**Hobby mobile robot that travels in every direction**

**Who and why**
- Robot clubs and personal-robot shows want a friendly machine that glides in any direction among visitors and carries small experiments.
- It should look like a character with a head and headgear, not like laboratory equipment.

**Volume, price and maker**
- Two robots a year, built by hand.
- Materials and outside work: 3,000 euros per robot at most, with no paid-for tooling.
- The maker is a small prototype workshop with wood, sheet-metal, machining, printing and electronics benches. Outside firms can mould, cast, weld, coat and make circuit boards.

**Movement**
- Travel in every direction and turn on the spot, without turning to face the way first.
- At least 0.45 m/s in every direction.
- Drive up a 1 in 12 access ramp with full payload.
- Cross bevelled door strips up to 5 mm high.

**Size, mass and running time**
- Turn within a circle of 560 mm; at most 620 mm high, to pass under show tables.
- At most 15 kg without payload, for one person to lift.
- Two hours on a charge, at 30 W average.

**Must fit**
- 2 kg of added equipment, on the clubs' base with four M4 screws at 140 × 25 mm.
- The clubs' 13.8 V, 2 A charger, with a 5.5 × 2.1 mm plug.
- An infrared base station that sends commands and receives data, from any side of the robot.
- The show's round badge, 69 mm across, and a name area of at least 160 × 45 mm on the front.

**Safety and service**
- Emergency stop to IEC 60947-5-5, reached from above without leaning over a wheel. No restart without a fresh command.
- Batteries, and any part of a wheel that wears, can be changed with hand tools.

**Environment**
- Dry indoor halls, 5 to 35 °C, on hard floor and short carpet.

## Design

**1. What the floor asks of each wheel**

I size for the limits: 15 kg plus 2 kg is 167 N. On three wheels that is 56 N each. With the payload behind and the robot on the ramp, the rear wheel carries about 71 N, so I use 80 N.

The ramp takes 167 × 0.083 = 14 N. Allowing 5% for rolling drag makes it 22 N.

**2. Three wheels, not four**

- Four wheels on a rigid frame rock on an uneven floor, and a lifted wheel spoils the steering. Suspension would cure that at a cost. A fourth wheel and drive would also add an estimated 2.7 kg, taking a 13.6 kg robot past its limit of 15 kg.
- Three wheels at 120° always stand on the floor. They win.

The contact triangle's sides pass 174/2 = 87 mm from the centre, so the batteries go low. I estimate the centre of mass at 150 mm. Without payload, tipping over an edge raises it by √(150² + 87²) − 150 = 23 mm. A dead stop from 0.6 m/s can raise it by only 18 mm.

**3. A wheel without bumps**

Omni wheels have free rollers round the rim, so they drive one way and roll freely the other. One row of six rollers leaves gaps, and the wheel would drop 110 × (1 − cos 13.1°) = 2.9 mm into each. I use two rows, turned 30° to each other. Each roller covers 33.8° of rim, so the rows overlap by 3.8° at every change.

- **Rollers:** 40 × 64 mm, with an outline that is an arc of the 220 mm wheel. There are 36 in a robot. A mould is paid-for tooling, so they are turned from TPU bar.
- **Bearings:** acetal sleeves, pressed into the soft bore 0.4 mm undersize, run on a 5.9 mm stainless pin. Pulling one clip frees a roller.
- **Brackets:** each roller has a U of 2 mm aluminium, laser-cut and bent. At peak drive the rim force is 5 / 0.11 = 45 N. It bends one ear with 45 × 22 / 14.7 = 67 N/mm², which 5052-H32 bears easily.
- **Door strips:** the ears end 6 mm beyond the pin. Their lowest point is 7.5 mm above the floor.
- **Carriers:** hexagonal 6061 plates, one per row, screwed to a hub that is also the spacer.

**4. Motors that meet in the middle**

Right-angle gears would shorten the layout but add cost and play. Three straight gearmotors, 110 mm long, fit radially: their rear ends stand 15 mm from the centre, with 8 mm between neighbours. The rollers then sweep a circle of 501 mm.

| | Needed | Available |
|---|---|---|
| Speed, slowest direction | 0.45 m/s | 45 rpm × 110 mm = 0.52 m/s |
| Push, weakest direction | 22 N | 1.5 × 2.5 / 0.11 = 34 N rated; 32 N while one wheel stands on its inner row and two on their outer rows |

The gearhead gives 2.5 N m rated and 5 N m peak. A stalled motor would draw about 15 A, so each bridge limits it to 5 A.

**5. Keeping the wheel's weight off the gearhead**

With the wheel on the gearhead's own shaft, 80 N in the outer row, 87 mm from its face, would load it with 7 N m of bending. Instead, a steel axle runs in two 6803 bearings.

- The outer bearing takes 80 × 82.2 / 25.7 = 256 N, against a static rating of about 1 kN.
- One 26 mm bore in the turned housing holds both bearings and the gearhead's pilot, so they line up without adjustment.
- The gearhead's shaft is keyed into a ground socket in the axle. At peak its key sees 1,000 N / 18 mm² = 56 N/mm².
- The axle has 0.3 mm of end float. With that used up, the shaft's collar is still 0.75 mm clear endways, so the bearings take end knocks.

**6. A wooden body on a closed base**

A welded frame would need jigs and then a covering. Plywood is frame and character at once, and routing needs no tooling.

Each drive hangs from the 12 mm deck on a bent 3 mm aluminium mount. The wheel load tips it with 80 N × 68 mm = 5.4 N m. A flat belly plate ties the mounts' feet together 124 mm lower, so each takes only 44 N.

Above stands a plywood box on pine posts and rails. The payload's four M4 inserts are in the deck behind it.

**7. Two hours, and a way to the batteries**

Two 6 V, 7 Ah lead-acid blocks suit the given charger and cost less than a lithium pack with its protection. They hold 84 Wh at the 20-hour rate, but at 30 W only about three quarters of that, 63 Wh; two hours use 60 Wh. That leaves nothing for a 5 °C hall or for ageing. Larger lead-acid blocks are too heavy: two of 10 Ah weigh about 3.4 kg, 1.2 kg more, and would take the robot to 14.8 kg before leads and brakes. So a lithium iron phosphate battery of about 10 Ah is needed before release; its room between the motors, its protection at the motors' 15 A peak and its charging at 13.8 V have to be worked out.

The lead-acid blocks stand between the motors, and each slides out through its own rear corner panel.

**8. A head that sees all round**

Infrared parts low on the body would need several stations round the box. One board in a printed crown looks out through four dark panes. A felt cap dresses the head; its lip ends at 517 mm, 1.6 mm below the panes.

**9. Stopping**

The stop button faces up on a shelf behind the cap, 146 mm behind the centre and inside the wheel triangle. It cuts the motor supply, disconnects the bridges and shorts each winding through 1.5 Ω. There is no holding brake yet.

**10. Leads**

Motor, encoder and supply leads rise through one grommet in the deck. The batteries' link uses the vent beside it. Every lead unplugs, the battery leads have slack for the hatches, and no cable crosses a turning joint.

**Making two a year**

- Plywood: routed flat, with screw holes drilled in the same program where possible.
- Sheet aluminium: laser-cut; the bracket's pin holes are reamed in line after bending.
- Hubs, housings, axles, pins, sleeves and rollers: turned. The axle's journals and socket are ground in one holding.
- Carriers: milled, with tapped edges.
- Crown: printed PA12. Cap: felt pulled over a hat block.
- Bought: gearmotors, bearings, clips, batteries, switches, connectors and trimmings.

**Assembly and service**

1. Fit the deck with inserts, grommet and driver board; add the box sides and the front with its controller.
2. Screw on mounts and cleats, then glue on the lower front panel.
3. Build each axle into its housing, add the gearmotor and push the drive through its mount. Close the belly.
4. Build the wheels, slide them over their keys and fit the end screws.
5. Plug in, insert and strap the batteries; close the hatches.
6. Add head and top panel, then the service panel with the stop shelf. Fit the link fuse last, before closing the panel.
7. Put on cap, badge and name strip. The cap is held by hook-and-loop dots and lifts off to reach the top screws.

**Check against the brief**

The model doesn't yet have the changes that I ask for here: it still has the 7 Ah lead-acid batteries, motors without brakes, and the drives in their old places.

| Target | Verdict |
|---|---|
| Every direction, turning on the spot | Met by the layout |
| 0.45 m/s | Met by the motors: 0.52 m/s in the slowest direction; held to 0.45 m/s against tipping, the robot has nothing to spare, so its speed is to be measured |
| 1 in 12 ramp | Met for push: at least 32 N against 22 N |
| 5 mm strips | Clearance met, 7.5 mm; climbing to be tested |
| 560 mm circle | Met: 501 mm; to be kept when the drives move outward for the brakes |
| 620 mm high | Met: 551 mm with the tuft |
| 15 kg | To be weighed: 13.6 kg estimated without leads, before brakes and the lithium battery |
| Two hours | Missed at 5 °C and with age: two hours use 60 of about 63 Wh even when new and warm; to be tested with the lithium battery |
| Payload, charger, badge | Met: four M4 at 140 × 25 mm, 2 kg; a socket that fits the plug, rated 24 V as 12 V would fall short of the charger's 13.8 V, but charging the lithium battery from it is still to be worked out; 69 mm |
| Name area | Met: the strip is 179 × 53 mm, and the fur ornament is stuck 1.5 mm above it; 10 mm lower it would hang over the strip and leave 44.5 mm, 0.5 mm too little |
| Infrared from any side | To be tested |
| Emergency stop, fresh command | Reach met, from between the wheels; the button's certificate to be checked; circuit, restart lock and stopping distance to be tested; no hold on a ramp until the brakes are in |
| Battery and roller change | Met: two screws and a strap; one clip |
| Dry halls, 5 to 35 °C | Closed gearheads suit; motor heat to be tested. Short carpet isn't shown: 32 N of push covers drag of 32 / 167 = 19% on the level and (32 − 14) / 167 = 11% on the ramp, so the carpet's drag is to be measured |
| 3,000 euros, no tooling | Not costed: materials and outside work must be priced before release. Turned rollers, bent brackets and plywood serve it; the lithium battery and the brakes will add to the cost |

**Trade-offs I accept, after one I don't**

- Without a holding brake the robot creeps on a ramp after a stop, towards whoever stands below. Before release each gearmotor needs a brake that grips when its supply is cut; its cost, weight and current have to be worked out. There is no room for it behind the motors, so the drives must move outward by its length, at most √(260² − 90²) − 212 = 31.9 mm, where the outer rollers reach the 560 mm circle.
- The controller holds the robot to 0.45 m/s in every direction, though the motors could do more, because driving downhill or with payload uses up tipping margin. A dead stop then raises the centre of mass by at most 0.45² / 19.6 = 10 mm, and a tilt test must show that the payload on the ramp leaves more.
- Solid rollers weigh 62 cm³ × 1.2 = 74 g each, 2.7 kg of the robot's 13.6 kg.
- Floor contact jumps 38 mm between rows, so the turning rate ripples by about 10% either way.
- A square 5 mm edge would ask the rear rollers for 0.9 of their load or more in push. Only bevelled strips are promised.
- The infrared link carries data but gives no bearing to the base station.

design.py (build123d, millimetres) builds the pieces and their assembly, and ends with product, the parts list, where each made piece names the folder of its shop programs. Its other words: bodies: what moves as one, the first standing still; joins: how the copies of a body hold; joints: a tree, each at 0 in the pose drawn; rolls: how it runs on the floor; cables: drawn only; order: each copy with the way it comes from, and how far; show: about six seconds of the product at work; along: threaded on before the wire is fixed; carries: the load of its use; yearly: how many are made in a year; spec: the ratings, loads, sizes and flows of such a product; drives: what moves each axis; tools: tool points with their payload; tolerances: datums, sizes and fits that matter, by piece. Part 1 of 2:

FILE: design.py
"""I: a wooden robot on three driven omni wheels, each with two staggered rows of six rollers."""
from math import atan, cos, degrees, hypot, radians, sin, sqrt, tan

from build123d import *


# ---- Wheels. "At" sizes are measured along the axle from the robot's centre.
WHEELS = {"right omni wheel": (-30, -2), "left omni wheel": (210, 69), "rear omni wheel": (90, 0)}  # bearing of the axle, turn of the wheel
WHEEL_R = 110
INNER_ROW_AT, OUTER_ROW_AT = 174, 212
ROLLERS = 6
STAGGER = 180 / ROLLERS
ROLLER_D, ROLLER_L = 40, 64
PIN_CIRCLE_R = WHEEL_R - ROLLER_D / 2
ROLLER_END_R = sqrt(WHEEL_R**2 - (ROLLER_L / 2) ** 2) - PIN_CIRCLE_R
SLEEVE_D, SLEEVE_BORE, SLEEVE_L, SLEEVE_FLANGE, SLEEVE_FLANGE_D = 12, 6, 10, 1.5, 16
ROLLER_BORE = SLEEVE_D - 0.4  # the sleeves are pressed into the soft roller
ROLLER_PLAY, EAR_PLAY = 0.6, 0.3  # of the roller between the ears, and of each clip outside its ear
BRACKET_IN = ROLLER_L + 2 * SLEEVE_FLANGE + ROLLER_PLAY
BRACKET_T, BRACKET_W, BRACKET_TIP, BRACKET_CORNER = 2, 22, 6, 4
BRACKET_HOLES = (-26, 26)  # close to the ears
PIN_D, PIN_END = SLEEVE_BORE - 0.1, 1.5
PIN_CLIP_D, PIN_CLIP_T, PIN_CLIP_MOUTH, GROOVE_D, GROOVE_W = 9, 0.7, 3.34, 4, 0.75  # DIN 6799 4
GROOVE_AT = BRACKET_IN / 2 + BRACKET_T + EAR_PLAY
PIN_L = 2 * (GROOVE_AT + GROOVE_W + PIN_END)
CARRIER_APOTHEM, CARRIER_T, CARRIER_CORNER = 66, 8, 2
PIN_HEIGHT = PIN_CIRCLE_R - CARRIER_APOTHEM
POCKET_IN_R, POCKET_STEP_R, POCKET_OUT_R = 20, 33, 60
POCKET_DEPTHS = (5.5, 6.5)  # inside and outside the step
HUB_D, HUB_BORE = 40, 12
HUB_PILOT_D, HUB_PILOT_L, HUB_RECESS = 20, 3, 3.5
HUB_L = OUTER_ROW_AT - INNER_ROW_AT - CARRIER_T
HUB_AT = INNER_ROW_AT + CARRIER_T / 2
HUB_SCREW_R, HUB_SCREW_ANGLES = 15, (30, 150, 270)
HUB_KEY = (4, 20, 2.5, 1.8)  # DIN 6885: width, length, depth in the shaft and in the hub

# ---- Screw holes and edges
CLEAR_M3, CLEAR_M4, CLEAR_M5 = 3.4, 4.5, 5.5
TAP_DRILL = {4: 3.3, 5: 4.2}
SHORT_THREAD, HUB_THREAD, AXLE_THREAD = (8, 9.5), (10, 12), (13, 16)  # depth of thread and of drilling
WOOD_CLEAR, WOOD_PILOT, WOOD_SINK, SMALL_PILOT, M3_SINK = 3.8, 2.4, 7, 2.1, 6.72
LEAD_IN, EDGE, FIT = 0.5, 0.3, 0.03

# ---- Drives
GEARMOTOR_AT = 125
GEARHEAD, MOTOR, ENCODER = (42, 46), (38, 50), (36, 14)  # diameter, length
GEARHEAD_PILOT_L, GEARHEAD_SCREW_R, GEARHEAD_THREAD = 2, 17, 6
OUTPUT_D, OUTPUT_L, OUTPUT_SUNK, OUTPUT_KEY_AT, OUTPUT_COLLAR = 10, 26, 16, 14.5, (12, 3)
OUTPUT_KEY = (3, 18, 1.8, 1.4)  # DIN 6885
LEAD_AT, LEAD_HEIGHT = {"motor": 40, "encoder": 25}, 20.5  # where the leads leave a gearmotor
BEARING_BORE, BEARING_D, BEARING_W = 17, 26, 5  # 6803
BEARING_PLAY = 0.3
HOUSING_D, HOUSING_NOSE_D, HOUSING_L, HOUSING_LIP, HOUSING_LIP_D = 42, 43, 35, 2, 23
FLANGE_D, FLANGE_T, FLANGE_SCREW_R, FLANGE_ANGLES = 64, 5, 28, (60, 120, 240, 300)
GEARHEAD_ANGLES = (45, 135, 225, 315)
AXLE_AT = GEARMOTOR_AT + GEARHEAD_PILOT_L + BEARING_PLAY
OUTER_BEARING = GEARMOTOR_AT + HOUSING_L - HOUSING_LIP - BEARING_W - AXLE_AT
JOURNAL_D, COLLAR_D, NECK_D = BEARING_BORE + 0.005, 19, 16  # journals k5
RELIEF_W, RELIEF_D = 1.1, 16.5
AXLE_SEAT = HUB_AT - HUB_PILOT_L - AXLE_AT
AXLE_L = AXLE_SEAT + HUB_L + 2 * HUB_PILOT_L - 0.5
AXLE_KEY = AXLE_SEAT + 13
SOCKET_D = OUTPUT_D + FIT  # ground in one holding with the journals; its play is more than they run out
SOCKET_DEPTH, SOCKET_MOUTH, SOCKET_KEYWAY, RUN_OUT_D = 25, 2, 22, 4  # the keyway ends in a cross hole for the chips
MOUTH_ANGLE = 60  # the socket's mouth stays clear of the collar on the gearhead's shaft, so the bearings take all end thrust
MOUTH_DEPTH = SOCKET_MOUTH / tan(radians(MOUTH_ANGLE / 2))

# ---- Base
DECK_TOP, DECK_T = 212, 12
DECK_Z = DECK_TOP - DECK_T
DECK_PILOT = 9.5
DECK_WHEEL_SIDE, DECK_CORNER_SIDE = 148, 156
BELLY_TOP, BELLY_T = 76, 1.5
BELLY_VENT = 120  # under the motors
BELLY_WHEEL_SIDE, BELLY_CORNER_SIDE, BELLY_NOSE, BELLY_NOSE_W = 146, 152, 168, 168
PANEL_T, PANEL_W, LOWER_PANEL_H = 6, 160, 128
CORNER_PANEL_T, HATCH_GAP, HATCH_SCREW_XS = 4, 0.5, (-25, 25)  # the two corner panels are the batteries' hatches
HATCH_TAB, HATCH_TAB_XS, HATCH_TAB_ROOT, HATCH_SLOT = (20, 6), (-50, 50), 3.5, (32, 5)  # their tabs stand in slots of the belly plate
BASE_H = DECK_Z - BELLY_TOP
PANELS = {-90: DECK_CORNER_SIDE, 30: 144, 150: 144}  # bearing and distance of each lower panel's back
CLEAT, CLEAT_L, CLEAT_HOLES = 16, 114, (-45, 45)
MOUNT_AT, MOUNT_W, MOUNT_T = 144, 124, 3
MOUNT_VENT, MOUNT_VENTS = 42, [(x, 90) for x in (-30, 30)]
MOUNT_TOP_L, MOUNT_FOOT_L, MOUNT_BORE = 42, 24, HOUSING_D + 0.3  # the feet are also the end stops of the batteries
LEAD_NOTCH = (12, 38)  # width, and height over the axle: the gearmotor's leads pass here, bent along it
MOUNT_TOP_HOLES = [(x, -32) for x in (-52, -26, 26, 52)]
MOUNT_FOOT_HOLES = [(x, -16) for x in (-45, 45)]
CLINCH_HOLE = 5.4
INSERT_D, INSERT_L, INSERT_HOLE, INSERT_DEPTH = 8, 8, 6.4, 9  # DIN 7965 M4
GROMMET_HOLE, GROMMET_BORE, GROMMET_GRIP = 36, 30, 0.6
DECK_VENT, DECK_VENT_AT = 56, (40, 50)  # also the way of the batteries' link
PAYLOAD_AT, PAYLOAD_PITCH = (0, 121), (140, 25)  # added equipment is screwed to four M4 inserts behind the box
CLIP_EYE, CLIP_T, CLIP_W, CLIP_REACH, CLIP_AT = 12, 1.2, 10, 13, (-45, 45)
BATTERY, BATTERY_AT, BATTERY_BEARINGS = (151, 34, 94), 89, (30, 150)  # 6 V 7 Ah block
BLADE_W, BLADE_T, BLADE_H, BATTERY_BLADE = 4.8, 0.8, 6, 68
LINK_FUSE, LINK_FUSE_AT, LINK_FUSE_EAR, POLE_RISE = (14, 30, 10), (-8, 53), 13, 11
STRAP_W, STRAP_T, STRAP_SLOT = 25, 1.5, (30, 3)

# ---- Box
BOX_W, BOX_TOP, BOX_FRONT, SIDE_T, SIDE_CORNER = 198, 430, -146, 9, 5
BOX_BACK = 94
BOX_H, BOX_IN, SET_BACK, PANEL_GAP = BOX_TOP - DECK_TOP, BOX_W - 2 * SIDE_T, 3, 0.4
IN_FRONT, IN_BACK = BOX_FRONT + SET_BACK + PANEL_T, BOX_BACK - SET_BACK - PANEL_T
BOX_MID = (IN_FRONT + IN_BACK) / 2
POST_X, POST_YS, POST_L = (BOX_IN - CLEAT) / 2, (IN_FRONT + CLEAT / 2, IN_BACK - CLEAT / 2), BOX_H - SIDE_T
POST_PILOTS, POST_INSERTS = (-60, 60), (-80, 80)
RAIL_L, RAIL_HEIGHTS = IN_BACK - IN_FRONT - 2 * CLEAT, (CLEAT / 2, POST_L - CLEAT / 2)
RAIL_SIDE_PILOTS, RAIL_FACE_PILOTS = (-54, 54), (-68, -40, 40, 68)
SIDE_HOLES = [(y, POST_L / 2 + s) for y in POST_YS for s in POST_PILOTS] + [(BOX_MID + s, h) for h in RAIL_HEIGHTS for s in RAIL_SIDE_PILOTS]
RAIL_HOLES = [(s * POST_X, BOX_MID + y) for s in (1, -1) for y in RAIL_FACE_PILOTS[1:3]]
TOP_HOLES = [(s * POST_X, BOX_MID + y) for s in (1, -1) for y in RAIL_FACE_PILOTS[1::2]]  # a straight driver passes the cap's disc
SERVICE_HOLES = [(s * POST_X, POST_L / 2 + h) for s in (1, -1) for h in POST_INSERTS]
FRONT_HOLES = [(-24, 183), (-11, 188), (12, 183), (0, 57)]
STRIP_H, STRIP_T, STRIP_Z = 53, 0.5, 314
ORNAMENT, ORNAMENT_AT, TAIL_L, TAIL_D = (28, 23, 28), (-4, 365), 56, 9
# Thread and length behind the face of each control, and its place on the service panel; 22 mm holes to IEC 60947-5-1
CONTROLS = {"Stop button": (22, 34), "Main switch": (22, 26), "Fuse holder": (15, 50), "Charging socket": (12, 20), "Charge fuse holder": (12, 36)}
PANEL_CONTROLS = {"Main switch": (52, 184), "Fuse holder": (52, 140), "Charging socket": (-52, 184), "Charge fuse holder": (-52, 140)}  # above the payload
# The stop button faces up on a shelf behind the cap's brim, inside the triangle of the wheels
SHELF_W, SHELF_L, SHELF_LEG, SHELF_T, SHELF_CORNER, SHELF_TOP, STOP_REACH = 50, 78, 50, 3, 10, 214, 55
SHELF_HOLES = [(-15, -18), (15, -18), (0, -40)]
SHELF_SCREWS = [(x, SHELF_TOP + z) for x, z in SHELF_HOLES]
STOP_GROMMET, STOP_GROMMET_BORE, STOP_GROMMET_AT = 14, 10, (0, 150)  # its plug passes
CONTROL_PLAY, CONTROL_THREAD, CONTROL_BLADE = 0.3, 15, 3.5

# ---- Head
RISER_D, RISER_BORE, RISER_H, RISER_SCREW_R = 64, 25, 64, 22
RISER_FOOT_ANGLES, RISER_TOP_ANGLES, RISER_PILOT = (30, 150, 270), (90, 210, 330), 19
DISC_D, DISC_T = 168, 9
DISC_TOP = BOX_TOP + RISER_H + DISC_T
RING_H = 9  # the cap's lip stays below the windows
CAP_Z, CAP_T, CAP_BRIM_R, CAP_SLOPE, CAP_SHOULDER, CAP_OPENING = 438, 2, 117, 19, 8, 150  # its inside
CAP_H, CAP_LIP, CAP_ROLL = DISC_TOP + RING_H - CAP_Z, 5, 4
CROWN_STEPS, CROWN_CORNER = ((100, 5), (93, 3.5), (86, 3.5), (80, 3)), 5  # width and height of each step
CROWN_EAVES = sum(h for _, h in CROWN_STEPS)
ROOF_FOOT, ROOF_TOP, ROOF_H, CROWN_WALL = 78, 42, 11, 4
ROOF_PITCH = degrees(atan(2 * ROOF_H / (ROOF_FOOT - ROOF_TOP)))
ROOF_SLANT = hypot(ROOF_H, (ROOF_FOOT - ROOF_TOP) / 2)
RIB, PANE_T, PANE_PLAY, PANE_LEDGE = 2, 2, 0.25, 2
CROWN_BOSS, CROWN_BOSS_D, CROWN_PILOT = 34, 8, (2.3, 9)
CROWN_ACCESS = 12  # holes in the top panel for the driver, which also vent the box
TUFT, TUFT_AT = (42, 34, 22), (-3, 10)
BADGE_D, BADGE_T, BADGE_AT = 69, 6, (-87, 486)  # bearing, height
STUD_D, STUDS = 8, ((188, 458), (232, 455), (5, 469))

# ---- Boards: outline, thickness, screw holes, and each plug's kind and place
BOARD_CORNER, BOARD_HOLE, SPACER_H, SPACER_AF, COLLAR_H = 3, 3.2, 10, 5.5, 10
DRIVER, DRIVER_Y = (140, 110, 1.6), -79
DRIVER_HOLES = [(x, y) for x in (-64, -4, 64) for y in (-49, 49)]
BRIDGE_XS = (-22, 14, 50)
DRIVER_PLUGS = {"J1": ("Battery plug", -52, 41), "J2": ("Link plug", 20, -45), "J3": ("Stop plug", -50, -45), **{f"J{4 + k}": ("Motor plug", x, 35) for k, x in enumerate(BRIDGE_XS)}}
CONTROLLER, CONTROLLER_AT = (64, 148, 2), (-6, 120)
CONTROLLER_HOLES = [(CONTROLLER_AT[0] - x, h - CONTROLLER_AT[1]) for x, h in FRONT_HOLES]
CONTROLLER_PLUGS = {"J1": ("Link plug", 0, -54), "J2": ("Signal plug", 0, 56), **{f"J{3 + k}": ("Signal plug", x, -43) for k, x in enumerate((18, 0, -18))}}
RECEIVER = (56, 56, 1.6)
RECEIVER_HOLES = [(x, y) for x in (-23, 23) for y in (-23, 23)]
SENSOR_AT, EMITTER_AT, EMITTER_FAN, LENS_HEIGHT = 21, (9, 19), 22.5, 6  # the lenses stand level with the middle of the windows
PLUGS = {"Battery plug": (10.2, 5.2, 18), "Motor plug": (7.9, 8.5, 16), "Link plug": (37.4, 5.8, 10), "Signal plug": (12.4, 5.8, 10), "Stop plug": (7.4, 5.8, 10)}  # XT30, JST VH and XH, mated
POWER_PINS = {"Battery plug": (5, 1.8), "Motor plug": (3.96, 1.7)}  # pitch, hole

ON_FLOOR = (Align.CENTER, Align.CENTER, Align.MIN)
HANGING = (Align.CENTER, Align.CENTER, Align.MAX)


def polar(r, angle):
    return r * cos(radians(angle)), r * sin(radians(angle))


def circle_of(r, angles):
    return [polar(r, a) for a in angles]


def facing(bearing):
    """A frame whose y points outward on that bearing."""
    return Rot(0, 0, bearing - 90)


def spots(place, points):
    return [tuple((place * Pos(*p)).position)[:2] for p in points]


def hexagon(wheel_side, corner_side):
    """Corners of a triangle with its tips cut off."""
    half = (2 * wheel_side - corner_side) / sqrt(3)
    return [p for bearing in PANELS for p in spots(facing(bearing), [(half, corner_side), (-half, corner_side)])]


def outline(corners, plane=Plane.XY):
    """A polygon; a corner with a third number is rounded to that radius."""
    with BuildSketch() as sketch:
        with BuildLine():
            Polyline(*[c[:2] for c in corners], close=True)
        make_face()
        for x, y, radius in (c for c in corners if len(c) == 3):
            fillet(sketch.vertices().sort_by_distance((x, y, 0))[0], radius)
    return plane * sketch.sketch


def tapped_hole(d, thread, drilled):
    """The room of a blind tapped hole, from z = 0 down."""
    core = TAP_DRILL[d] / 2
    with BuildPart() as hole:
        revolve(outline([(0, 0), (d / 2, 0), (d / 2, -thread), (core, -thread), (core, -drilled), (0, -drilled - core / tan(radians(59)))], Plane.XZ), Axis.Z)
    return hole.part


def female(d, pitch, start, end):
    return {"male": False, "d": d, "pitch": pitch, "from": list(start), "to": list(end)}


FLIP = Rot(180, 0, 0)
HUB_OUTER_HOLES = circle_of(HUB_SCREW_R, HUB_SCREW_ANGLES)
HUB_INNER_HOLES = circle_of(HUB_SCREW_R, [STAGGER - a for a in HUB_SCREW_ANGLES])
CARRIER_EDGES = [Rot(0, 0, 360 / ROLLERS * k) * Plane((CARRIER_APOTHEM, 0, 0), (0, 1, 0), (1, 0, 0)).location for k in range(ROLLERS)]
MOUNTS = [facing(bearing) * Pos(0, MOUNT_AT, BELLY_TOP) for bearing, _ in WHEELS.values()]
MOUNT_WEB_HOLES = [(y, WHEEL_R - BELLY_TOP + x) for x, y in circle_of(FLANGE_SCREW_R, FLANGE_ANGLES)]
CLEATS = [facing(bearing) * Pos(0, back - CLEAT / 2) for bearing, back in PANELS.items()]
CLEAT_SCREWS = [p for cleat in CLEATS for p in spots(cleat, [(x, 0) for x in CLEAT_HOLES])]
BELLY_CLEAT_SCREWS = CLEAT_SCREWS[:len(CLEAT_HOLES)]
HATCH_HOLES = [(x, BASE_H - CLEAT / 2) for x in HATCH_SCREW_XS]
PAYLOAD_INSERTS = [(PAYLOAD_AT[0] + i * PAYLOAD_PITCH[0] / 2, PAYLOAD_AT[1] + j * PAYLOAD_PITCH[1] / 2) for i in (1, -1) for j in (1, -1)]
DECK_INSERTS = [p for mount in MOUNTS for p in spots(mount, MOUNT_TOP_HOLES)]
CLIP_SCREWS = [(CLIP_AT[0] - CLIP_REACH, CLIP_AT[1]), (LINK_FUSE_AT[0] - LINK_FUSE_EAR, LINK_FUSE_AT[1])]
DECK_SPACERS = [(x, DRIVER_Y + y) for x, y in DRIVER_HOLES]
BELLY_HOLES = [p for mount in MOUNTS for p in spots(mount, MOUNT_FOOT_HOLES)]
BATTERIES = [facing(bearing) * Pos(0, BATTERY_AT, BELLY_TOP) for bearing in BATTERY_BEARINGS]
CROWN_HOLES = [(x, y) for x in (-CROWN_BOSS, CROWN_BOSS) for y in (-CROWN_BOSS, CROWN_BOSS)]
CORNER_FORWARD = Rot(0, 0, 45)
ROOF_FACES = [Rot(0, 0, 90 * k) * Pos(0, -ROOF_FOOT / 2, CROWN_EAVES) * Rot(ROOF_PITCH, 0, 0) for k in range(4)]

# Turned outlines as (radius, z), a third number rounds the corner
SEAT_R, PILOT_R, SPIGOT_R = (HUB_BORE - FIT) / 2, (HUB_PILOT_D - FIT) / 2, HOUSING_D / 2
FLANGE_Z = MOUNT_AT - GEARMOTOR_AT
HUB_END = [(PILOT_R - LEAD_IN, HUB_PILOT_L), (PILOT_R, HUB_PILOT_L - LEAD_IN), (PILOT_R, 0, 0.4), (HUB_D / 2 - LEAD_IN, 0), (HUB_D / 2, -LEAD_IN)]
AXLE_NOSE = [(SEAT_R - LEAD_IN, AXLE_L), (SEAT_R, AXLE_L - LEAD_IN), (SEAT_R, AXLE_SEAT, 0.4), (NECK_D / 2, AXLE_SEAT), (NECK_D / 2, OUTER_BEARING + BEARING_W + 2)]
HOUSING_BACK = [(SPIGOT_R - LEAD_IN, 0), (SPIGOT_R, LEAD_IN), (SPIGOT_R, FLANGE_Z), (FLANGE_D / 2 - LEAD_IN, FLANGE_Z), (FLANGE_D / 2, FLANGE_Z + LEAD_IN)]
HOUSING_FRONT = [(HOUSING_NOSE_D / 2 - LEAD_IN, HOUSING_L), (HOUSING_NOSE_D / 2, HOUSING_L - LEAD_IN), (HOUSING_NOSE_D / 2, FLANGE_Z + FLANGE_T, 0.4), (FLANGE_D / 2 - LEAD_IN, FLANGE_Z + FLANGE_T), (FLANGE_D / 2, FLANGE_Z + FLANGE_T - LEAD_IN)]
HOUSING_BORE = [(BEARING_D / 2 + LEAD_IN, 0), (BEARING_D / 2, LEAD_IN), (BEARING_D / 2, HOUSING_L - HOUSING_LIP), (HOUSING_LIP_D / 2, HOUSING_L - HOUSING_LIP), (HOUSING_LIP_D / 2, HOUSING_L)]


# ---------------------------------------------------------------- wheel
def make_roller():
    """Its outline is an arc of the wheel's circle."""
    end = ROLLER_L / 2
    with BuildPart() as roller:
        with BuildSketch(Plane.XZ):
            with BuildLine():
                Polyline((ROLLER_END_R, -end), (ROLLER_BORE / 2, -end), (ROLLER_BORE / 2, end), (ROLLER_END_R, end))
                ThreePointArc((ROLLER_END_R, end), (ROLLER_D / 2, 0), (ROLLER_END_R, -end))
            make_face()
        revolve(axis=Axis.Z)
    return roller.part


def make_sleeve():
    """One in each end of a roller; its flange runs on the bracket's ear."""
    with BuildPart() as sleeve:
        Cylinder(SLEEVE_D / 2, SLEEVE_L, align=HANGING)
        Cylinder(SLEEVE_FLANGE_D / 2, SLEEVE_FLANGE, align=ON_FLOOR)
        Hole(SLEEVE_BORE / 2)
        ends = sleeve.edges().group_by(Axis.Z)
        chamfer(ends[0] + ends[-1], LEAD_IN)
    return sleeve.part


def make_pin():
    """Pushed through both ears and the roller. A clip outside each ear keeps it there, and nothing is clamped."""
    with BuildPart() as pin:
        Cylinder(PIN_D / 2, PIN_L)
        chamfer(pin.edges().filter_by(GeomType.CIRCLE), LEAD_IN)
        with BuildSketch(Plane.XZ):
            with Locations(*[(GROOVE_D / 2, s * (GROOVE_AT + GROOVE_W / 2)) for s in (1, -1)]):
                Rectangle(PIN_D, GROOVE_W, align=(Align.MIN, Align.CENTER))
        revolve(axis=Axis.Z, mode=Mode.SUBTRACT)
    return pin.part


def make_roller_bracket():
    """The pin's holes are reamed in line after bending."""
    inner, outer, top = BRACKET_IN / 2, BRACKET_IN / 2 + BRACKET_T, PIN_HEIGHT + BRACKET_TIP
    section = [(-outer, top), (-outer, 0, 2 * BRACKET_T), (outer, 0, 2 * BRACKET_T), (outer, top), (inner, top), (inner, BRACKET_T, BRACKET_T), (-inner, BRACKET_T, BRACKET_T), (-inner, top)]
    with BuildPart() as bracket:
        extrude(outline(section, Plane.XZ), BRACKET_W / 2, both=True)
        fillet(bracket.edges().filter_by(Axis.X).group_by(Axis.Z)[-1], BRACKET_CORNER)
        with Locations(*[(x, 0) for x in BRACKET_HOLES]):
            Hole(CLEAR_M4 / 2)
        with Locations(Pos(0, 0, PIN_HEIGHT) * Rot(0, 90, 0)):
            Hole(SLEEVE_BORE / 2)
    return bracket.part


def carrier(outer):
    """A hexagonal plate with a bracket on each edge; z = 0 faces the hub and is pocketed."""
    with BuildPart() as plate:
        with BuildSketch() as shape:
            RegularPolygon(CARRIER_APOTHEM, ROLLERS, major_radius=False, rotation=STAGGER)
            fillet(shape.vertices(), CARRIER_CORNER)
        extrude(amount=CARRIER_T)
        for inside, depth in zip((POCKET_IN_R, POCKET_STEP_R), POCKET_DEPTHS):
            with BuildSketch():
                Circle(POCKET_OUT_R)
                Circle(inside, mode=Mode.SUBTRACT)
            extrude(amount=depth, mode=Mode.SUBTRACT)
        Hole(HUB_PILOT_D / 2, HUB_RECESS if outer else CARRIER_T)
        Cone(HUB_PILOT_D / 2 + LEAD_IN, HUB_PILOT_D / 2, LEAD_IN, align=ON_FLOOR, mode=Mode.SUBTRACT)
        Hole(CLEAR_M5 / 2)
        with Locations(*HUB_OUTER_HOLES):
            Hole(CLEAR_M4 / 2)
        with Locations(*[Pos(0, 0, CARRIER_T / 2) * edge * Pos(x, 0) for edge in CARRIER_EDGES for x in BRACKET_HOLES]):
            add(tapped_hole(4, *SHORT_THREAD), mode=Mode.SUBTRACT)
    return plate.part


def make_outer_carrier():
    return carrier(outer=True)


def make_inner_carrier():
    return carrier(outer=False)


def make_hub():
    """Also the spacer between the two rows."""
    end = [(HUB_BORE / 2, HUB_PILOT_L - LEAD_IN), (HUB_BORE / 2 + LEAD_IN, HUB_PILOT_L), *HUB_END]
    width, _, _, depth = HUB_KEY
    with BuildPart() as hub:
        revolve(outline([(r, HUB_L + z, *more) for r, z, *more in end] + [(r, -z, *more) for r, z, *more in end[::-1]], Plane.XZ), Axis.Z)
        with BuildSketch():
            Rectangle(HUB_BORE / 2 + depth, width, align=(Align.MIN, Align.CENTER))
        extrude(amount=2 * HUB_L, both=True, mode=Mode.SUBTRACT)
        with Locations(*[Pos(*p, HUB_L) for p in HUB_OUTER_HOLES], *[Pos(*p) * FLIP for p in HUB_INNER_HOLES]):
            add(tapped_hole(4, *HUB_THREAD), mode=Mode.SUBTRACT)
    return hub.part


# ---------------------------------------------------------------- drive
def make_axle():
    """The gearhead's shaft is keyed into its inner end, the hub on its outer end."""
    journal, collar, relief, socket = JOURNAL_D / 2, COLLAR_D / 2, RELIEF_D / 2, SOCKET_D / 2
    with BuildPart() as axle:
        revolve(outline([
            (0, AXLE_L), *AXLE_NOSE, (journal, OUTER_BEARING + BEARING_W + 1),
            (journal, OUTER_BEARING + RELIEF_W), (relief, OUTER_BEARING + RELIEF_W), (relief, OUTER_BEARING), (collar, OUTER_BEARING),
            (collar, BEARING_W), (relief, BEARING_W), (relief, BEARING_W - RELIEF_W), (journal, BEARING_W - RELIEF_W),
            (journal, EDGE), (journal - EDGE, 0), (socket + SOCKET_MOUTH, 0), (socket, MOUTH_DEPTH), (socket, SOCKET_DEPTH), (0, SOCKET_DEPTH + socket / tan(radians(59)))], Plane.XZ), Axis.Z)
        with BuildSketch():
            Rectangle(OUTPUT_D / 2 + OUTPUT_KEY[3], OUTPUT_KEY[0], align=(Align.MIN, Align.CENTER))
        extrude(amount=SOCKET_KEYWAY, mode=Mode.SUBTRACT)
        with Locations(Pos(collar, 0, SOCKET_KEYWAY) * Rot(0, 90, 0)):
            Hole(RUN_OUT_D / 2, collar)
        with BuildSketch(Plane.YZ.offset(HUB_BORE / 2 - HUB_KEY[2])):
            with Locations((0, AXLE_KEY)):
                SlotOverall(HUB_KEY[1], HUB_KEY[0], rotation=90)
        extrude(amount=HUB_BORE, mode=Mode.SUBTRACT)
        with Locations((0, 0, AXLE_L)):
            add(tapped_hole(5, *AXLE_THREAD), mode=Mode.SUBTRACT)
    return axle.part


def make_bearing_housing():
    """One bore takes both bearings and the gearhead's pilot."""
    with BuildPart() as housing:
        revolve(outline(HOUSING_BACK + HOUSING_FRONT[::-1] + HOUSING_BORE[::-1], Plane.XZ), Axis.Z)
        with Locations(*circle_of(GEARHEAD_SCREW_R, GEARHEAD_ANGLES), *circle_of(FLANGE_SCREW_R, FLANGE_ANGLES)):
            Hole(CLEAR_M4 / 2)
    return housing.part


def mount_opening():
    """The housing's seat, with a notch above it for the leads."""
    with BuildSketch() as opening:
        Circle(MOUNT_BORE / 2)
        Rectangle(*LEAD_NOTCH, align=(Align.CENTER, Align.MIN))
        fillet([v for v in opening.vertices() if v.Y > MOUNT_BORE / 4], MOUNT_T)
    return opening.sketch


def make_motor_mount():
    t, opening = MOUNT_T, mount_opening()
    section = [(-MOUNT_FOOT_L, 0), (0, 0, 2 * t), (0, BASE_H, 2 * t), (-MOUNT_TOP_L, BASE_H), (-MOUNT_TOP_L, BASE_H - t), (-t, BASE_H - t, t), (-t, t, t), (-MOUNT_FOOT_L, t)]
    with BuildPart() as mount:
        extrude(outline(section, Plane.YZ), MOUNT_W / 2, both=True)
        fillet([e for e in mount.edges().filter_by(Axis.Z) if e.center().Y < -2 * t], t)
        with Locations(*[(*p, BASE_H) for p in MOUNT_TOP_HOLES]):
            Hole(CLEAR_M4 / 2, t)
        with Locations(*MOUNT_FOOT_HOLES):
            Hole(CLINCH_HOLE / 2, t)
        with BuildSketch(Plane.XZ):
            with Locations((0, WHEEL_R - BELLY_TOP)):
                add(opening)
            with Locations(*MOUNT_WEB_HOLES):
                Circle(CLINCH_HOLE / 2)
            with Locations(*MOUNT_VENTS):
                Circle(MOUNT_VENT / 2)
        extrude(amount=t, mode=Mode.SUBTRACT)
    return mount.part


def make_gearmotor():
    with BuildPart() as case:
        z = 0
        for d, length in (GEARHEAD, MOTOR, ENCODER):
            with Locations((0, 0, z)):
                Cylinder(d / 2, length, align=HANGING)
            z -= length
        with Locations(*[Pos(0, 0, at - GEARMOTOR_AT) * Rot(0, 90, 0) for at in LEAD_AT.values()]):
            Cylinder(4, LEAD_HEIGHT, align=ON_FLOOR)
        with BuildSketch():
            Circle((BEARING_D - FIT) / 2)
            Circle(HOUSING_LIP_D / 2, mode=Mode.SUBTRACT)
        extrude(amount=GEARHEAD_PILOT_L)
        Hole(OUTPUT_COLLAR[0] / 2 + 0.05, OUTPUT_SUNK)
        with Locations((0, 0, -OUTPUT_SUNK)):
            Cylinder(OUTPUT_D + 0.1, 4.2, mode=Mode.SUBTRACT)
        with Locations(*circle_of(GEARHEAD_SCREW_R, GEARHEAD_ANGLES)):
            Hole(2, GEARHEAD_THREAD)
    return case.part


def make_gearmotor_shaft():
    """With the last planet carrier, which keeps it in the gearhead."""
    with BuildPart() as shaft:
        with Locations((0, 0, OUTPUT_L)):
            Cylinder(OUTPUT_D / 2, OUTPUT_L + OUTPUT_SUNK, align=HANGING)
        with Locations((0, 0, -OUTPUT_SUNK)):
            Cylinder(OUTPUT_D, 4)
            Cylinder(OUTPUT_COLLAR[0] / 2, OUTPUT_SUNK + OUTPUT_COLLAR[1], align=ON_FLOOR)
        chamfer(shaft.edges().sort_by(Axis.Z)[-1], LEAD_IN)
        with BuildSketch(Plane.YZ.offset(OUTPUT_D / 2 - OUTPUT_KEY[2])):
            with Locations((0, OUTPUT_KEY_AT)):
                SlotOverall(OUTPUT_KEY[1], OUTPUT_KEY[0], rotation=90)
        extrude(amount=OUTPUT_D, mode=Mode.SUBTRACT)
    return shaft.part


# ---------------------------------------------------------------- base
def make_deck():
    with BuildPart() as deck:
        extrude(outline([(*p, 1) for p in hexagon(DECK_WHEEL_SIDE, DECK_CORNER_SIDE)]), DECK_T, dir=(0, 0, 1))
        Hole(GROMMET_HOLE / 2)
        with Locations(DECK_VENT_AT):
            Hole(DECK_VENT / 2)
        with Locations(*CLIP_SCREWS):
            Hole(WOOD_PILOT / 2)
        with Locations(*PAYLOAD_INSERTS):
            Hole(INSERT_HOLE / 2)
        with Locations(*DECK_INSERTS):
            Hole(INSERT_HOLE / 2, INSERT_DEPTH)
        with Locations(*CLEAT_SCREWS):
            Hole(WOOD_PILOT / 2, DECK_PILOT)
        with Locations(*[Pos(*p) * FLIP for p in RAIL_HOLES]):
            CounterSinkHole(WOOD_CLEAR / 2, WOOD_SINK / 2, counter_sink_angle=90)
        with Locations(*[Pos(*p) * FLIP for p in DECK_SPACERS]):
            CounterSinkHole(CLEAR_M3 / 2, M3_SINK / 2, counter_sink_angle=90)
    return deck.part


def make_belly_plate():
    with BuildPart() as belly:
        with BuildSketch() as shape:
            Polygon(*hexagon(BELLY_WHEEL_SIDE, BELLY_CORNER_SIDE), align=None)
            Rectangle(BELLY_NOSE_W, BELLY_NOSE, align=(Align.CENTER, Align.MAX))
            fillet(shape.vertices(), 3)
            Circle(BELLY_VENT / 2, mode=Mode.SUBTRACT)
            with Locations(*BELLY_HOLES, *BELLY_CLEAT_SCREWS):
                Circle(CLEAR_M4 / 2, mode=Mode.SUBTRACT)
            with Locations(*[facing(b) * Pos(0, BATTERY_AT + s * (BATTERY[1] + STRAP_SLOT[1]) / 2) for b in BATTERY_BEARINGS for s in (1, -1)]):
                SlotOverall(*STRAP_SLOT, mode=Mode.SUBTRACT)
            with Locations(*[facing(b) * Pos(x, PANELS[b] + CORNER_PANEL_T / 2) for b in BATTERY_BEARINGS for x in HATCH_TAB_XS]):
                SlotOverall(*HATCH_SLOT, mode=Mode.SUBTRACT)
        extrude(amount=BELLY_T)
    return belly.part


def panel(width, height, thickness, holes=()):
    """Standing on y = 0; holes as (diameter, places)."""
    with BuildPart() as board:
        with BuildSketch():
            Rectangle(width, height, align=(Align.CENTER, Align.MIN))
            for d, places in holes:
                with Locations(*places):
                    Circle(d / 2, mode=Mode.SUBTRACT)
        extrude(amount=thickness)
    return board.part


def make_lower_front_panel():
    return panel(PANEL_W, LOWER_PANEL_H, PANEL_T)


def make_corner_panel():
    """A battery's hatch: it is stood in the belly plate by its tabs, swung up and screwed to its cleat."""
    half, top, (width, depth) = PANEL_W / 2, BASE_H - HATCH_GAP, HATCH_TAB
    tabs = [c for x in HATCH_TAB_XS for c in ((x - width / 2, 0, HATCH_TAB_ROOT), (x - width / 2, -depth, 2), (x + width / 2, -depth, 2), (x + width / 2, 0, HATCH_TAB_ROOT))]
    with BuildPart() as hatch:
        extrude(outline([(-half, 0), *tabs, (half, 0), (half, top), (-half, top)]), CORNER_PANEL_T, dir=(0, 0, 1))
        with Locations(*HATCH_HOLES):
            Hole(CLEAR_M4 / 2)
    return hatch.part


def stick(length, down=(), across=()):
    """Square wood along x, with pilot holes through it along z and along y."""
    with BuildPart() as wood:
        Box(length, CLEAT, CLEAT)
        for place in [Pos(x, 0) for x in down] + [Pos(x, 0) * Rot(90, 0, 0) for x in across]:
            with Locations(place):
                Hole(WOOD_PILOT / 2)
    return wood.part


def make_deck_cleat():
    with BuildPart() as cleat:
        Box(CLEAT_L, CLEAT, CLEAT)
        with Locations(*[Pos(x, 0, -CLEAT / 2) * FLIP for x in CLEAT_HOLES]):
            CounterSinkHole(WOOD_CLEAR / 2, WOOD_SINK / 2, counter_sink_angle=90)
    return cleat.part


def make_hatch_cleat():
    with BuildPart() as cleat:
        add(make_deck_cleat())
        with Locations(*[Pos(x, CLEAT / 2) * Rot(-90, 0, 0) for x in HATCH_SCREW_XS]):
            Hole(INSERT_HOLE / 2, INSERT_DEPTH)
    return cleat.part


def make_belly_cleat():
    return stick(CLEAT_L, CLEAT_HOLES)


# ---------------------------------------------------------------- box
def make_right_side():
    with BuildPart() as side:
        extrude(outline([(BOX_FRONT, 0), (BOX_BACK, 0), (BOX_BACK, BOX_H, SIDE_CORNER), (BOX_FRONT, BOX_H, SIDE_CORNER)]), SIDE_T, dir=(0, 0, 1))
        with Locations(*[(*p, SIDE_T) for p in SIDE_HOLES]):
            CounterSinkHole(WOOD_CLEAR / 2, WOOD_SINK / 2, counter_sink_angle=90)
    return side.part


def make_left_side():
    with BuildPart() as side:
        add(make_right_side())
        mirror(about=Plane.YZ, mode=Mode.REPLACE)
    return side.part


def make_front_post():
    return stick(POST_L, POST_PILOTS)


def make_rear_post():
    with BuildPart() as post:
        add(stick(POST_L, POST_PILOTS))
        with Locations(*[Pos(x, CLEAT / 2) * Rot(-90, 0, 0) for x in POST_INSERTS]):
            Hole(INSERT_HOLE / 2, INSERT_DEPTH)
    return post.part


def make_rail():
    return stick(RAIL_L, RAIL_FACE_PILOTS, RAIL_SIDE_PILOTS)


def make_upper_front_panel():
    return panel(BOX_IN - PANEL_GAP, BOX_H, PANEL_T, [(CLEAR_M3, FRONT_HOLES)])


def make_service_panel():
    return panel(BOX_IN - 2 * PANEL_GAP, BOX_H, PANEL_T, [(CLEAR_M4, SERVICE_HOLES + SHELF_SCREWS), (STOP_GROMMET, [STOP_GROMMET_AT]), *[(CONTROLS[name][0] + CONTROL_PLAY, [at]) for name, at in PANEL_CONTROLS.items()]])


def make_stop_bracket():
    """An angle: z = 0 is the top of its shelf, y = 0 the back of its leg."""
    t = SHELF_T
    section = [(0, -SHELF_LEG), (t, -SHELF_LEG), (t, -t, t), (SHELF_L, -t), (SHELF_L, 0), (0, 0, 2 * t)]
    with BuildPart() as bracket:
        extrude(outline(section, Plane.YZ), SHELF_W / 2, both=True)
        fillet(bracket.edges().filter_by(Axis.Z).group_by(Axis.Y)[-1] + bracket.edges().filter_by(Axis.Y).group_by(Axis.Z)[0], SHELF_CORNER)
        with Locations((0, STOP_REACH)):
            Hole((CONTROLS["Stop button"][0] + CONTROL_PLAY) / 2)
        with Locations(*[Pos(x, 0, z) * Rot(90, 0, 0) for x, z in SHELF_HOLES]):
            Hole(CLINCH_HOLE / 2, t)
    return bracket.part


def make_top_panel():
    with BuildPart() as top:
        with BuildSketch():
            with Locations((0, BOX_MID)):
                Rectangle(BOX_IN - PANEL_GAP, IN_BACK - IN_FRONT - PANEL_GAP)
        extrude(amount=SIDE_T)
        Hole(RISER_BORE / 2)
        with Locations(*circle_of(RISER_SCREW_R, RISER_FOOT_ANGLES)):
            Hole(WOOD_CLEAR / 2)
        with Locations(*spots(CORNER_FORWARD, CROWN_HOLES)):
            Hole(CROWN_ACCESS / 2)
        with Locations(*[(*p, SIDE_T) for p in TOP_HOLES]):
            CounterSinkHole(WOOD_CLEAR / 2, WOOD_SINK / 2, counter_sink_angle=90)
    return top.part


def make_name_strip():
    return panel(BOX_IN - 2 * PANEL_GAP, STRIP_H, STRIP_T)


# ---------------------------------------------------------------- head
def make_riser():
    with BuildPart() as riser:
        Cylinder(RISER_D / 2, RISER_H, align=ON_FLOOR)
        Hole(RISER_BORE / 2)
        with Locations(*circle_of(RISER_SCREW_R, RISER_FOOT_ANGLES), *[(*p, RISER_H) for p in circle_of(RISER_SCREW_R, RISER_TOP_ANGLES)]):
            Hole(WOOD_PILOT / 2, RISER_PILOT)
    return riser.part


def make_cap_disc():
    with BuildPart() as disc:
        Cylinder(DISC_D / 2, DISC_T, align=ON_FLOOR)
        Hole(RISER_BORE / 2)
        with Locations(*[(*p, DISC_T) for p in circle_of(RISER_SCREW_R, RISER_TOP_ANGLES)]):
            CounterSinkHole(WOOD_CLEAR / 2, WOOD_SINK / 2, counter_sink_angle=90)
        with Locations(*spots(CORNER_FORWARD, CROWN_HOLES)):
            Hole(CLEAR_M3 / 2)
        with Locations(*spots(CORNER_FORWARD, RECEIVER_HOLES)):
            Hole(SMALL_PILOT / 2)
    return disc.part


def make_cap_ring():
    return make_ring(DISC_D, CAP_OPENING, RING_H)


def hat_block(felt=0, waste=0):
    """The solid under the cap, or with the felt on it: a cone with a rolled shoulder and a lip round the opening."""
    slope, shoulder, neck, top = radians(CAP_SLOPE), CAP_H + felt, CAP_OPENING / 2 + felt, CAP_H + CAP_LIP + waste
    cone = lambda z: CAP_BRIM_R + felt / cos(slope) - z * tan(slope)
    with BuildPart() as block:
        revolve(outline([(0, -waste), (cone(-waste), -waste), (cone(shoulder), shoulder, CAP_SHOULDER + felt), (neck, shoulder, CAP_ROLL - felt), (neck, top), (0, top)], Plane.XZ), Axis.Z)
    return block.part


def make_cap():
    with BuildPart() as cap:
        add(hat_block(CAP_T))
        add(hat_block(waste=1), mode=Mode.SUBTRACT)
    return cap.part


def pane_shape(inset):
    """A roof face, less the inset all round and a rib's width, or half of one at the foot; y runs up the slope."""
    taper = (ROOF_FOOT - ROOF_TOP) / 2 / ROOF_SLANT
    half = lambda y: ROOF_FOOT / 2 - taper * y - (RIB + inset) * hypot(1, taper)
    low, high = RIB / 2 + inset, ROOF_SLANT - RIB - inset
    return outline([(-half(low), low), (half(low), low), (half(high), high), (-half(high), high)])


def make_crown():
    """A stepped frame under a ribbed roof, with a rebate for a pane in each face."""
    drop = CROWN_WALL / cos(radians(ROOF_PITCH))
    room = CROWN_STEPS[-1][0] - 2 * CROWN_WALL
    with BuildPart() as crown:
        z = 0
        for width, height in CROWN_STEPS:
            with BuildSketch(Plane.XY.offset(z)):
                RectangleRounded(width, width, CROWN_CORNER if z == 0 else 1)
            extrude(amount=height)
            z += height
        with BuildSketch(Plane.XY.offset(CROWN_EAVES)):
            Rectangle(ROOF_FOOT, ROOF_FOOT)
        with BuildSketch(Plane.XY.offset(CROWN_EAVES + ROOF_H)):
            Rectangle(ROOF_TOP, ROOF_TOP)
        loft()
        spring = CROWN_EAVES - drop + (ROOF_FOOT - room) / 2 * tan(radians(ROOF_PITCH))
        for z, width in ((0, CROWN_STEPS[0][0] - 3 * CROWN_WALL), (spring, room), (CROWN_EAVES + ROOF_H - drop, ROOF_TOP)):
            with BuildSketch(Plane.XY.offset(z)):
                Rectangle(width, width)
        loft(ruled=True, mode=Mode.SUBTRACT)
        for face in ROOF_FACES:
            extrude(face * pane_shape(0), PANE_T, both=True, mode=Mode.SUBTRACT)
            extrude(face * pane_shape(PANE_LEDGE), CROWN_WALL + 1, both=True, mode=Mode.SUBTRACT)
        with Locations(*CROWN_HOLES):
            Cylinder(CROWN_BOSS_D / 2, CROWN_EAVES - 2, align=ON_FLOOR)
            Hole(CROWN_PILOT[0] / 2, CROWN_PILOT[1])
    return crown.part


def make_pane():
    with BuildPart() as pane:
        extrude(pane_shape(PANE_PLAY), PANE_T, dir=(0, 0, 1))
    return pane.part


def circuit_board(size, holes):
    with BuildPart() as board:
        with BuildSketch():
            RectangleRounded(*size[:2], BOARD_CORNER)
            with Locations(*holes):
                Circle(BOARD_HOLE / 2, mode=Mode.SUBTRACT)
        extrude(amount=size[2])
    return board.part


def make_driver_board():
    with BuildPart() as board:
        add(circuit_board(DRIVER, DRIVER_HOLES))
        for kind, x, y in (plug for plug in DRIVER_PLUGS.values() if plug[0] in POWER_PINS):
            with Locations((x, y)), GridLocations(POWER_PINS[kind][0], 0, 2, 1):
                Hole(POWER_PINS[kind][1] / 2)
    return board.part


def make_controller_board():
    return circuit_board(CONTROLLER, CONTROLLER_HOLES)


def make_receiver_board():
    return circuit_board(RECEIVER, RECEIVER_HOLES)


# ---------------------------------------------------------------- bought parts
def make_ring(outside, bore, height):
    with BuildPart() as ring:
        Cylinder(outside / 2, height, align=ON_FLOOR)
        Hole(bore / 2)
    return ring.part


def make_outer_ring():
    with BuildPart() as ring:
        Cylinder(BEARING_D / 2, BEARING_W, align=ON_FLOOR)
        chamfer(ring.edges().filter_by(GeomType.CIRCLE), EDGE)
        Hole(20.1 / 2)
    return ring.part


def make_hexagon(flats, bore, height):
    with BuildPart() as nut:
        with BuildSketch():
            RegularPolygon(flats / 2, 6, major_radius=False)
            Circle(bore / 2, mode=Mode.SUBTRACT)
        extrude(amount=height)
    return nut.part


def make_button_screw(d, length):
    head, height, key = 1.9 * d, 0.55 * d, {3: 2, 4: 2.5, 5: 3}[d]
    with BuildPart() as screw:
        with BuildSketch(Plane.XZ):
            with BuildLine():
                Polyline((0.39 * d, height), (0, height), (0, -length), (0.38 * d, -length), (d / 2, 0.12 * d - length), (d / 2, 0), (head / 2, 0), (head / 2, 0.15 * height))
                RadiusArc((head / 2, 0.15 * height), (0.39 * d, height), -1.1 * d)
            make_face()
        revolve(axis=Axis.Z)
        with BuildSketch(Plane.XY.offset(height)):
            RegularPolygon(key / 2, 6, major_radius=False)
        extrude(amount=-0.6 * height, mode=Mode.SUBTRACT)
    return screw.part


def recessed_screw(section, top, d):
    with BuildPart() as screw:
        revolve(outline(section, Plane.XZ), Axis.Z)
        with BuildSketch(Plane.XY.offset(top)):
            Rectangle(d, 0.2 * d)
            Rectangle(0.2 * d, d)
        extrude(amount=-0.3 * d, mode=Mode.SUBTRACT)
    return screw.part


def make_wood_screw(d, length):
    return recessed_screw([(0, 0), (d, 0), (d / 2, -d / 2), (d / 2, 1.2 * d - length), (0.04 * d, -length), (0, -length)], 0, d)


def make_tapping_screw(d, length):
    head, height = 0.95 * d, 0.83 * d
    return recessed_screw([(0, height), (0.64 * d, height), (head, 0.58 * height), (head, 0), (d / 2, 0), (d / 2, 0.8 * d - length), (0.1 * d, -length), (0, -length)], height, d)


def make_countersunk_screw(d, length):
    with BuildPart() as screw:
        revolve(outline([(0, 0), (1.12 * d, 0), (d / 2, -0.62 * d), (d / 2, -length), (0, -length)], Plane.XZ), Axis.Z)
        with BuildSketch():
            RegularPolygon(d / 3, 6, major_radius=False)
        extrude(amount=-0.4 * d, mode=Mode.SUBTRACT)
    return screw.part


def make_clinch_nut():
    with BuildPart() as nut:
        Cylinder(7.9 / 2, 2, align=ON_FLOOR)
        Cylinder(CLINCH_HOLE / 2, 0.9, align=HANGING)
        Hole(2)
    return nut.part


def make_pin_clip():
    with BuildPart() as clip:
        with BuildSketch():
            Circle(PIN_CLIP_D / 2)
            Circle(GROOVE_D / 2, mode=Mode.SUBTRACT)
            Rectangle(PIN_CLIP_D, PIN_CLIP_MOUTH, align=(Align.MIN, Align.CENTER), mode=Mode.SUBTRACT)
        extrude(amount=PIN_CLIP_T)
    return clip.part


def make_key(width, length):
    with BuildPart() as key:
        with BuildSketch(Plane.YZ):
            SlotOverall(length, width, rotation=90)
        extrude(amount=width)
    return key.part


def make_grommet(hole, bore, length):
    with BuildPart() as grommet:
        Cylinder((hole + GROMMET_GRIP) / 2, length, align=HANGING)
        Cylinder(hole / 2 + 3, 2, align=ON_FLOOR)
        Hole(bore / 2)
    return grommet.part


def make_battery():
    with BuildPart() as battery:
        with BuildSketch():
            RectangleRounded(*BATTERY[:2], 2)
        extrude(amount=BATTERY[2])
        with Locations(*[(s * BATTERY_BLADE, 0, BATTERY[2]) for s in (1, -1)]):
            Box(BLADE_T, BLADE_W, BLADE_H, align=ON_FLOOR)
    return battery.part


def make_strap():
    width, height = BATTERY[1], BATTERY[2] + BELLY_T
    with BuildPart() as strap:
        with BuildSketch(Plane.YZ):
            with Locations((0, height / 2 - BELLY_T)):
                RectangleRounded(width + 2 * STRAP_T, height + 2 * STRAP_T, STRAP_T)
                Rectangle(width, height, mode=Mode.SUBTRACT)
        extrude(amount=STRAP_W / 2, both=True)
    return strap.part


def make_link_fuse():
    """It lies along y, and is screwed down by its ear."""
    with BuildPart() as holder:
        Box(*LINK_FUSE, align=ON_FLOOR)
        fillet(holder.edges().filter_by(Axis.Y).group_by(Axis.Z)[-1], 2)
        Box(LINK_FUSE_EAR + CLIP_W / 2, CLIP_W, 2 * CLIP_T, align=(Align.MAX, Align.CENTER, Align.MIN))
        with Locations((-LINK_FUSE_EAR, 0)):
            Hole(WOOD_CLEAR / 2)
    return holder.part


def make_cable_clip():
    """A P-clip; its eye lies along y."""
    with BuildPart() as clip:
        with BuildSketch(Plane.XZ):
            Rectangle(CLIP_REACH + CLIP_W / 2, 2 * CLIP_T, align=(Align.MAX, Align.MIN))
            with Locations((0, CLIP_EYE / 2 + CLIP_T + 0.1)):
                Circle(CLIP_EYE / 2 + CLIP_T)
                Circle(CLIP_EYE / 2, mode=Mode.SUBTRACT)
        extrude(amount=CLIP_W / 2, both=True)
        with Locations((-CLIP_REACH, 0)):
            Hole(WOOD_CLEAR / 2)
    return clip.part


def make_plug(name):
    """A socket with its keyed plug in it."""
    length, width, height = PLUGS[name]
    with BuildPart() as plug:
        Box(length, width, 0.7 * height, align=ON_FLOOR)
        Box(length - 1.6, width - 1.6, height, align=ON_FLOOR)
        with Locations((0, -0.4)):
            Box(2, width - 1, height, align=ON_FLOOR)
    return plug.part


def make_control(name):
    """A panel part: its head in front of z = 0, its thread and two blades behind."""
    d, length = CONTROLS[name]
    head = {"Stop button": [(15, 0), (15, 8), (11, 8), (11, 16), (20, 16), (20, 26, 6), (0, 26)], "Main switch": [(13, 0), (13, 3), (9, 3), (9, 7, 2), (0, 7)],
            "Fuse holder": [(9.5, 0), (9.5, 3), (8, 3), (8, 13, 1), (0, 13)], "Charge fuse holder": [(8, 0), (8, 3), (6.5, 3), (6.5, 12, 1), (0, 12)],
            "Charging socket": [(7.5, 0), (7.5, 2), (2.8, 2), (2.8, -8), (0, -8)]}[name]
    with BuildPart() as control:
        revolve(outline([(0, -length), (d / 2 - 1, -length), (d / 2 - 1, -CONTROL_THREAD), (d / 2, -CONTROL_THREAD), (d / 2, 0), *head], Plane.XZ), Axis.Z)
        with Locations(*[(s * CONTROL_BLADE, 0, -length) for s in (1, -1)]):
            Box(BLADE_T, BLADE_W, BLADE_H, align=HANGING)
    return control.part

def make_dome(d, height):
    with BuildPart() as dome:
        with BuildSketch(Plane.XZ):
            with BuildLine():
                Polyline((0, height), (0, 0), (d / 2, 0), (d / 2, height / 2))
                TangentArc((0, height), (d / 2, height / 2), tangent=(1, 0))
            make_face()
        revolve(axis=Axis.Z)
    return dome.part


def fur(size, levels, locks=11):
    """A pompon: shaggy sections at (share of its height, share of its width)."""
    with BuildPart() as pompon:
        for height, width in levels:
            with BuildSketch(Plane.XY.offset(height * size[2])):
                with BuildLine():
                    ring = [polar(width * (1 - 0.14 * (k % 2)), 180 / locks * k + 14 * height) for k in range(2 * locks)]
                    Spline(*[(size[0] * x, size[1] * y) for x, y in ring], periodic=True)
                make_face()
        loft()
    return pompon.part


def make_tuft():
    return fur(TUFT, ((0, 1), (0.35, 0.92), (0.7, 0.68), (0.92, 0.38), (1, 0.12)))


def make_ornament():
    with BuildPart() as ornament:
        add(fur(ORNAMENT, ((0, 0.5), (0.22, 0.88), (0.5, 1), (0.78, 0.82), (0.94, 0.45), (1, 0.12))))
        for share, girth in ((0, 0.8), (0.3, 1), (0.7, 0.7), (1, 0.2)):
            with BuildSketch(Plane.YZ.offset(-ORNAMENT[0] * 0.6 - share * TAIL_L)):
                with Locations((4 - 8 * share**2, 11 - 6 * share)):
                    Circle(girth * TAIL_D / 2)
        loft()
    return ornament.part


# ---------------------------------------------------------------- where the copies stand
def along(at):
    return Pos(0, 0, at)


def on_cap(bearing, z):
    """A place on the cone, pressed a little into the felt."""
    r = CAP_BRIM_R + CAP_T / cos(radians(CAP_SLOPE)) - (z - CAP_Z) * tan(radians(CAP_SLOPE))
    return Rot(0, 0, bearing) * Pos(r, 0, z) * Rot(0, 90 - CAP_SLOPE, 0) * along(-0.3)


def upright(bearing, distance, z):
    """A frame on a wall that faces that bearing: y up, z outward."""
    return Plane((*polar(distance, bearing), z), (*polar(1, bearing + 90), 0), (*polar(1, bearing), 0)).location


drives = [Plane((0, 0, WHEEL_R), (0, 0, 1), (*polar(1, bearing), 0)).location for bearing, _ in WHEELS.values()]
wheels = [drive * Rot(0, 0, turn) for drive, (_, turn) in zip(drives, WHEELS.values())]
brackets = [wheel * row * edge for wheel in wheels for row in (along(OUTER_ROW_AT), along(INNER_ROW_AT) * Rot(0, 0, STAGGER)) for edge in CARRIER_EDGES]
pins = [bracket * along(PIN_HEIGHT) * Rot(0, 90, 0) for bracket in brackets]
pin_ends = [pin * end for pin in pins for end in (Pos(), FLIP)]
right_wall, left_wall = upright(0, BOX_IN / 2, DECK_TOP), upright(180, BOX_IN / 2, DECK_TOP)
front_wall, back_wall = upright(-90, -IN_FRONT, DECK_TOP), upright(90, IN_BACK, DECK_TOP)
front_face, back_face = front_wall * along(PANEL_T), back_wall * along(PANEL_T)
driver = Pos(0, DRIVER_Y, DECK_TOP + SPACER_H)
controller = front_wall * Pos(*CONTROLLER_AT, -SPACER_H) * Rot(0, 180, 0)
crown = along(DISC_TOP) * CORNER_FORWARD
receiver = crown * along(COLLAR_H)
link_fuse = Pos(*LINK_FUSE_AT, DECK_TOP)
hatches = [upright(bearing, PANELS[bearing], BELLY_TOP) for bearing in BATTERY_BEARINGS]
stop_bracket = Pos(0, IN_BACK + PANEL_T, DECK_TOP + SHELF_TOP)
controls = {name: back_face * Pos(*at) for name, at in PANEL_CONTROLS.items()} | {"Stop button": stop_bracket * Pos(0, STOP_REACH)}
sockets = {("Driver board", ref): (kind, driver * Pos(x, y, DRIVER[2])) for ref, (kind, x, y) in DRIVER_PLUGS.items()}
sockets |= {("Controller board", ref): (kind, controller * Pos(x, y, CONTROLLER[2])) for ref, (kind, x, y) in CONTROLLER_PLUGS.items()}
sockets["Receiver board", "J1"] = ("Signal plug", receiver * FLIP)

places = {
    "Deck": [along(DECK_Z)],
    "Belly plate": [along(BELLY_TOP - BELLY_T)],
    "Lower front panel": [upright(-90, PANELS[-90], BELLY_TOP)],
    "Corner panel": hatches,
    "Deck cleat": [CLEATS[0] * along(DECK_Z - CLEAT / 2)],
    "Hatch cleat": [cleat * along(DECK_Z - CLEAT / 2) for cleat in CLEATS[1:]],
    "Belly cleat": [CLEATS[0] * along(BELLY_TOP + CLEAT / 2)],
    "Motor mount": MOUNTS,
    "Right side": [right_wall],
    "Left side": [left_wall],
    "Front post": [Pos(s * POST_X, POST_YS[0], DECK_TOP + POST_L / 2) * Rot(0, 90, 0) for s in (1, -1)],
    "Rear post": [Pos(s * POST_X, POST_YS[1], DECK_TOP + POST_L / 2) * Rot(0, 90, 0) for s in (1, -1)],
    "Rail": [Pos(s * POST_X, BOX_MID, DECK_TOP + h) * Rot(0, 0, 90) for s in (1, -1) for h in RAIL_HEIGHTS],
    "Upper front panel": [front_wall],
    "Service panel": [back_wall],
    "Stop bracket": [stop_bracket],
    "Top panel": [along(BOX_TOP - SIDE_T)],
    "Name strip": [front_face * Pos(0, STRIP_Z - STRIP_H / 2 - DECK_TOP)],
    "Riser": [along(BOX_TOP)],
    "Cap disc": [along(DISC_TOP - DISC_T)],
    "Cap ring": [along(DISC_TOP)],
    "Cap": [along(CAP_Z)],
    "Crown": [crown],
    "Window pane": [crown * face * along(-PANE_T) for face in ROOF_FACES],
    "Driver board": [driver],
    "Controller board": [controller],
    "Receiver board": [receiver],
    "Bearing housing": [drive * along(GEARMOTOR_AT) for drive in drives],
    "Axle": [wheel * along(AXLE_AT) for wheel in wheels],
    "Hub": [wheel * along(HUB_AT) for wheel in wheels],
    "Outer carrier": [wheel * along(HUB_AT + HUB_L) for wheel in wheels],
    "Inner carrier": [wheel * along(HUB_AT) * Rot(0, 0, STAGGER) * FLIP for wheel in wheels],
    "Roller bracket": brackets,
    "Pin": pins,
    "Sleeve": [end * along(ROLLER_L / 2) for end in pin_ends],
    "Roller": pins,
    "Pin clip": [end * along(GROOVE_AT + (GROOVE_W - PIN_CLIP_T) / 2) for end in pin_ends],
    "Bracket screw, thread lock": [bracket * Pos(x, 0, BRACKET_T) for bracket in brackets for x in BRACKET_HOLES],
    "Hub screw, thread lock": [wheel * p for wheel in wheels for p in [*(Pos(*h, HUB_AT + HUB_L + CARRIER_T) for h in HUB_OUTER_HOLES), *(Pos(*h, HUB_AT - CARRIER_T) * FLIP for h in HUB_INNER_HOLES)]],
    "End screw, thread lock": [wheel * along(HUB_AT + HUB_L + CARRIER_T) for wheel in wheels],
    "Hub key": [wheel * Pos(HUB_BORE / 2 - HUB_KEY[2], 0, AXLE_AT + AXLE_KEY) for wheel in wheels],
    "Gearmotor": [drive * along(GEARMOTOR_AT) for drive in drives],
    "Gearmotor shaft": [wheel * along(GEARMOTOR_AT) for wheel in wheels],
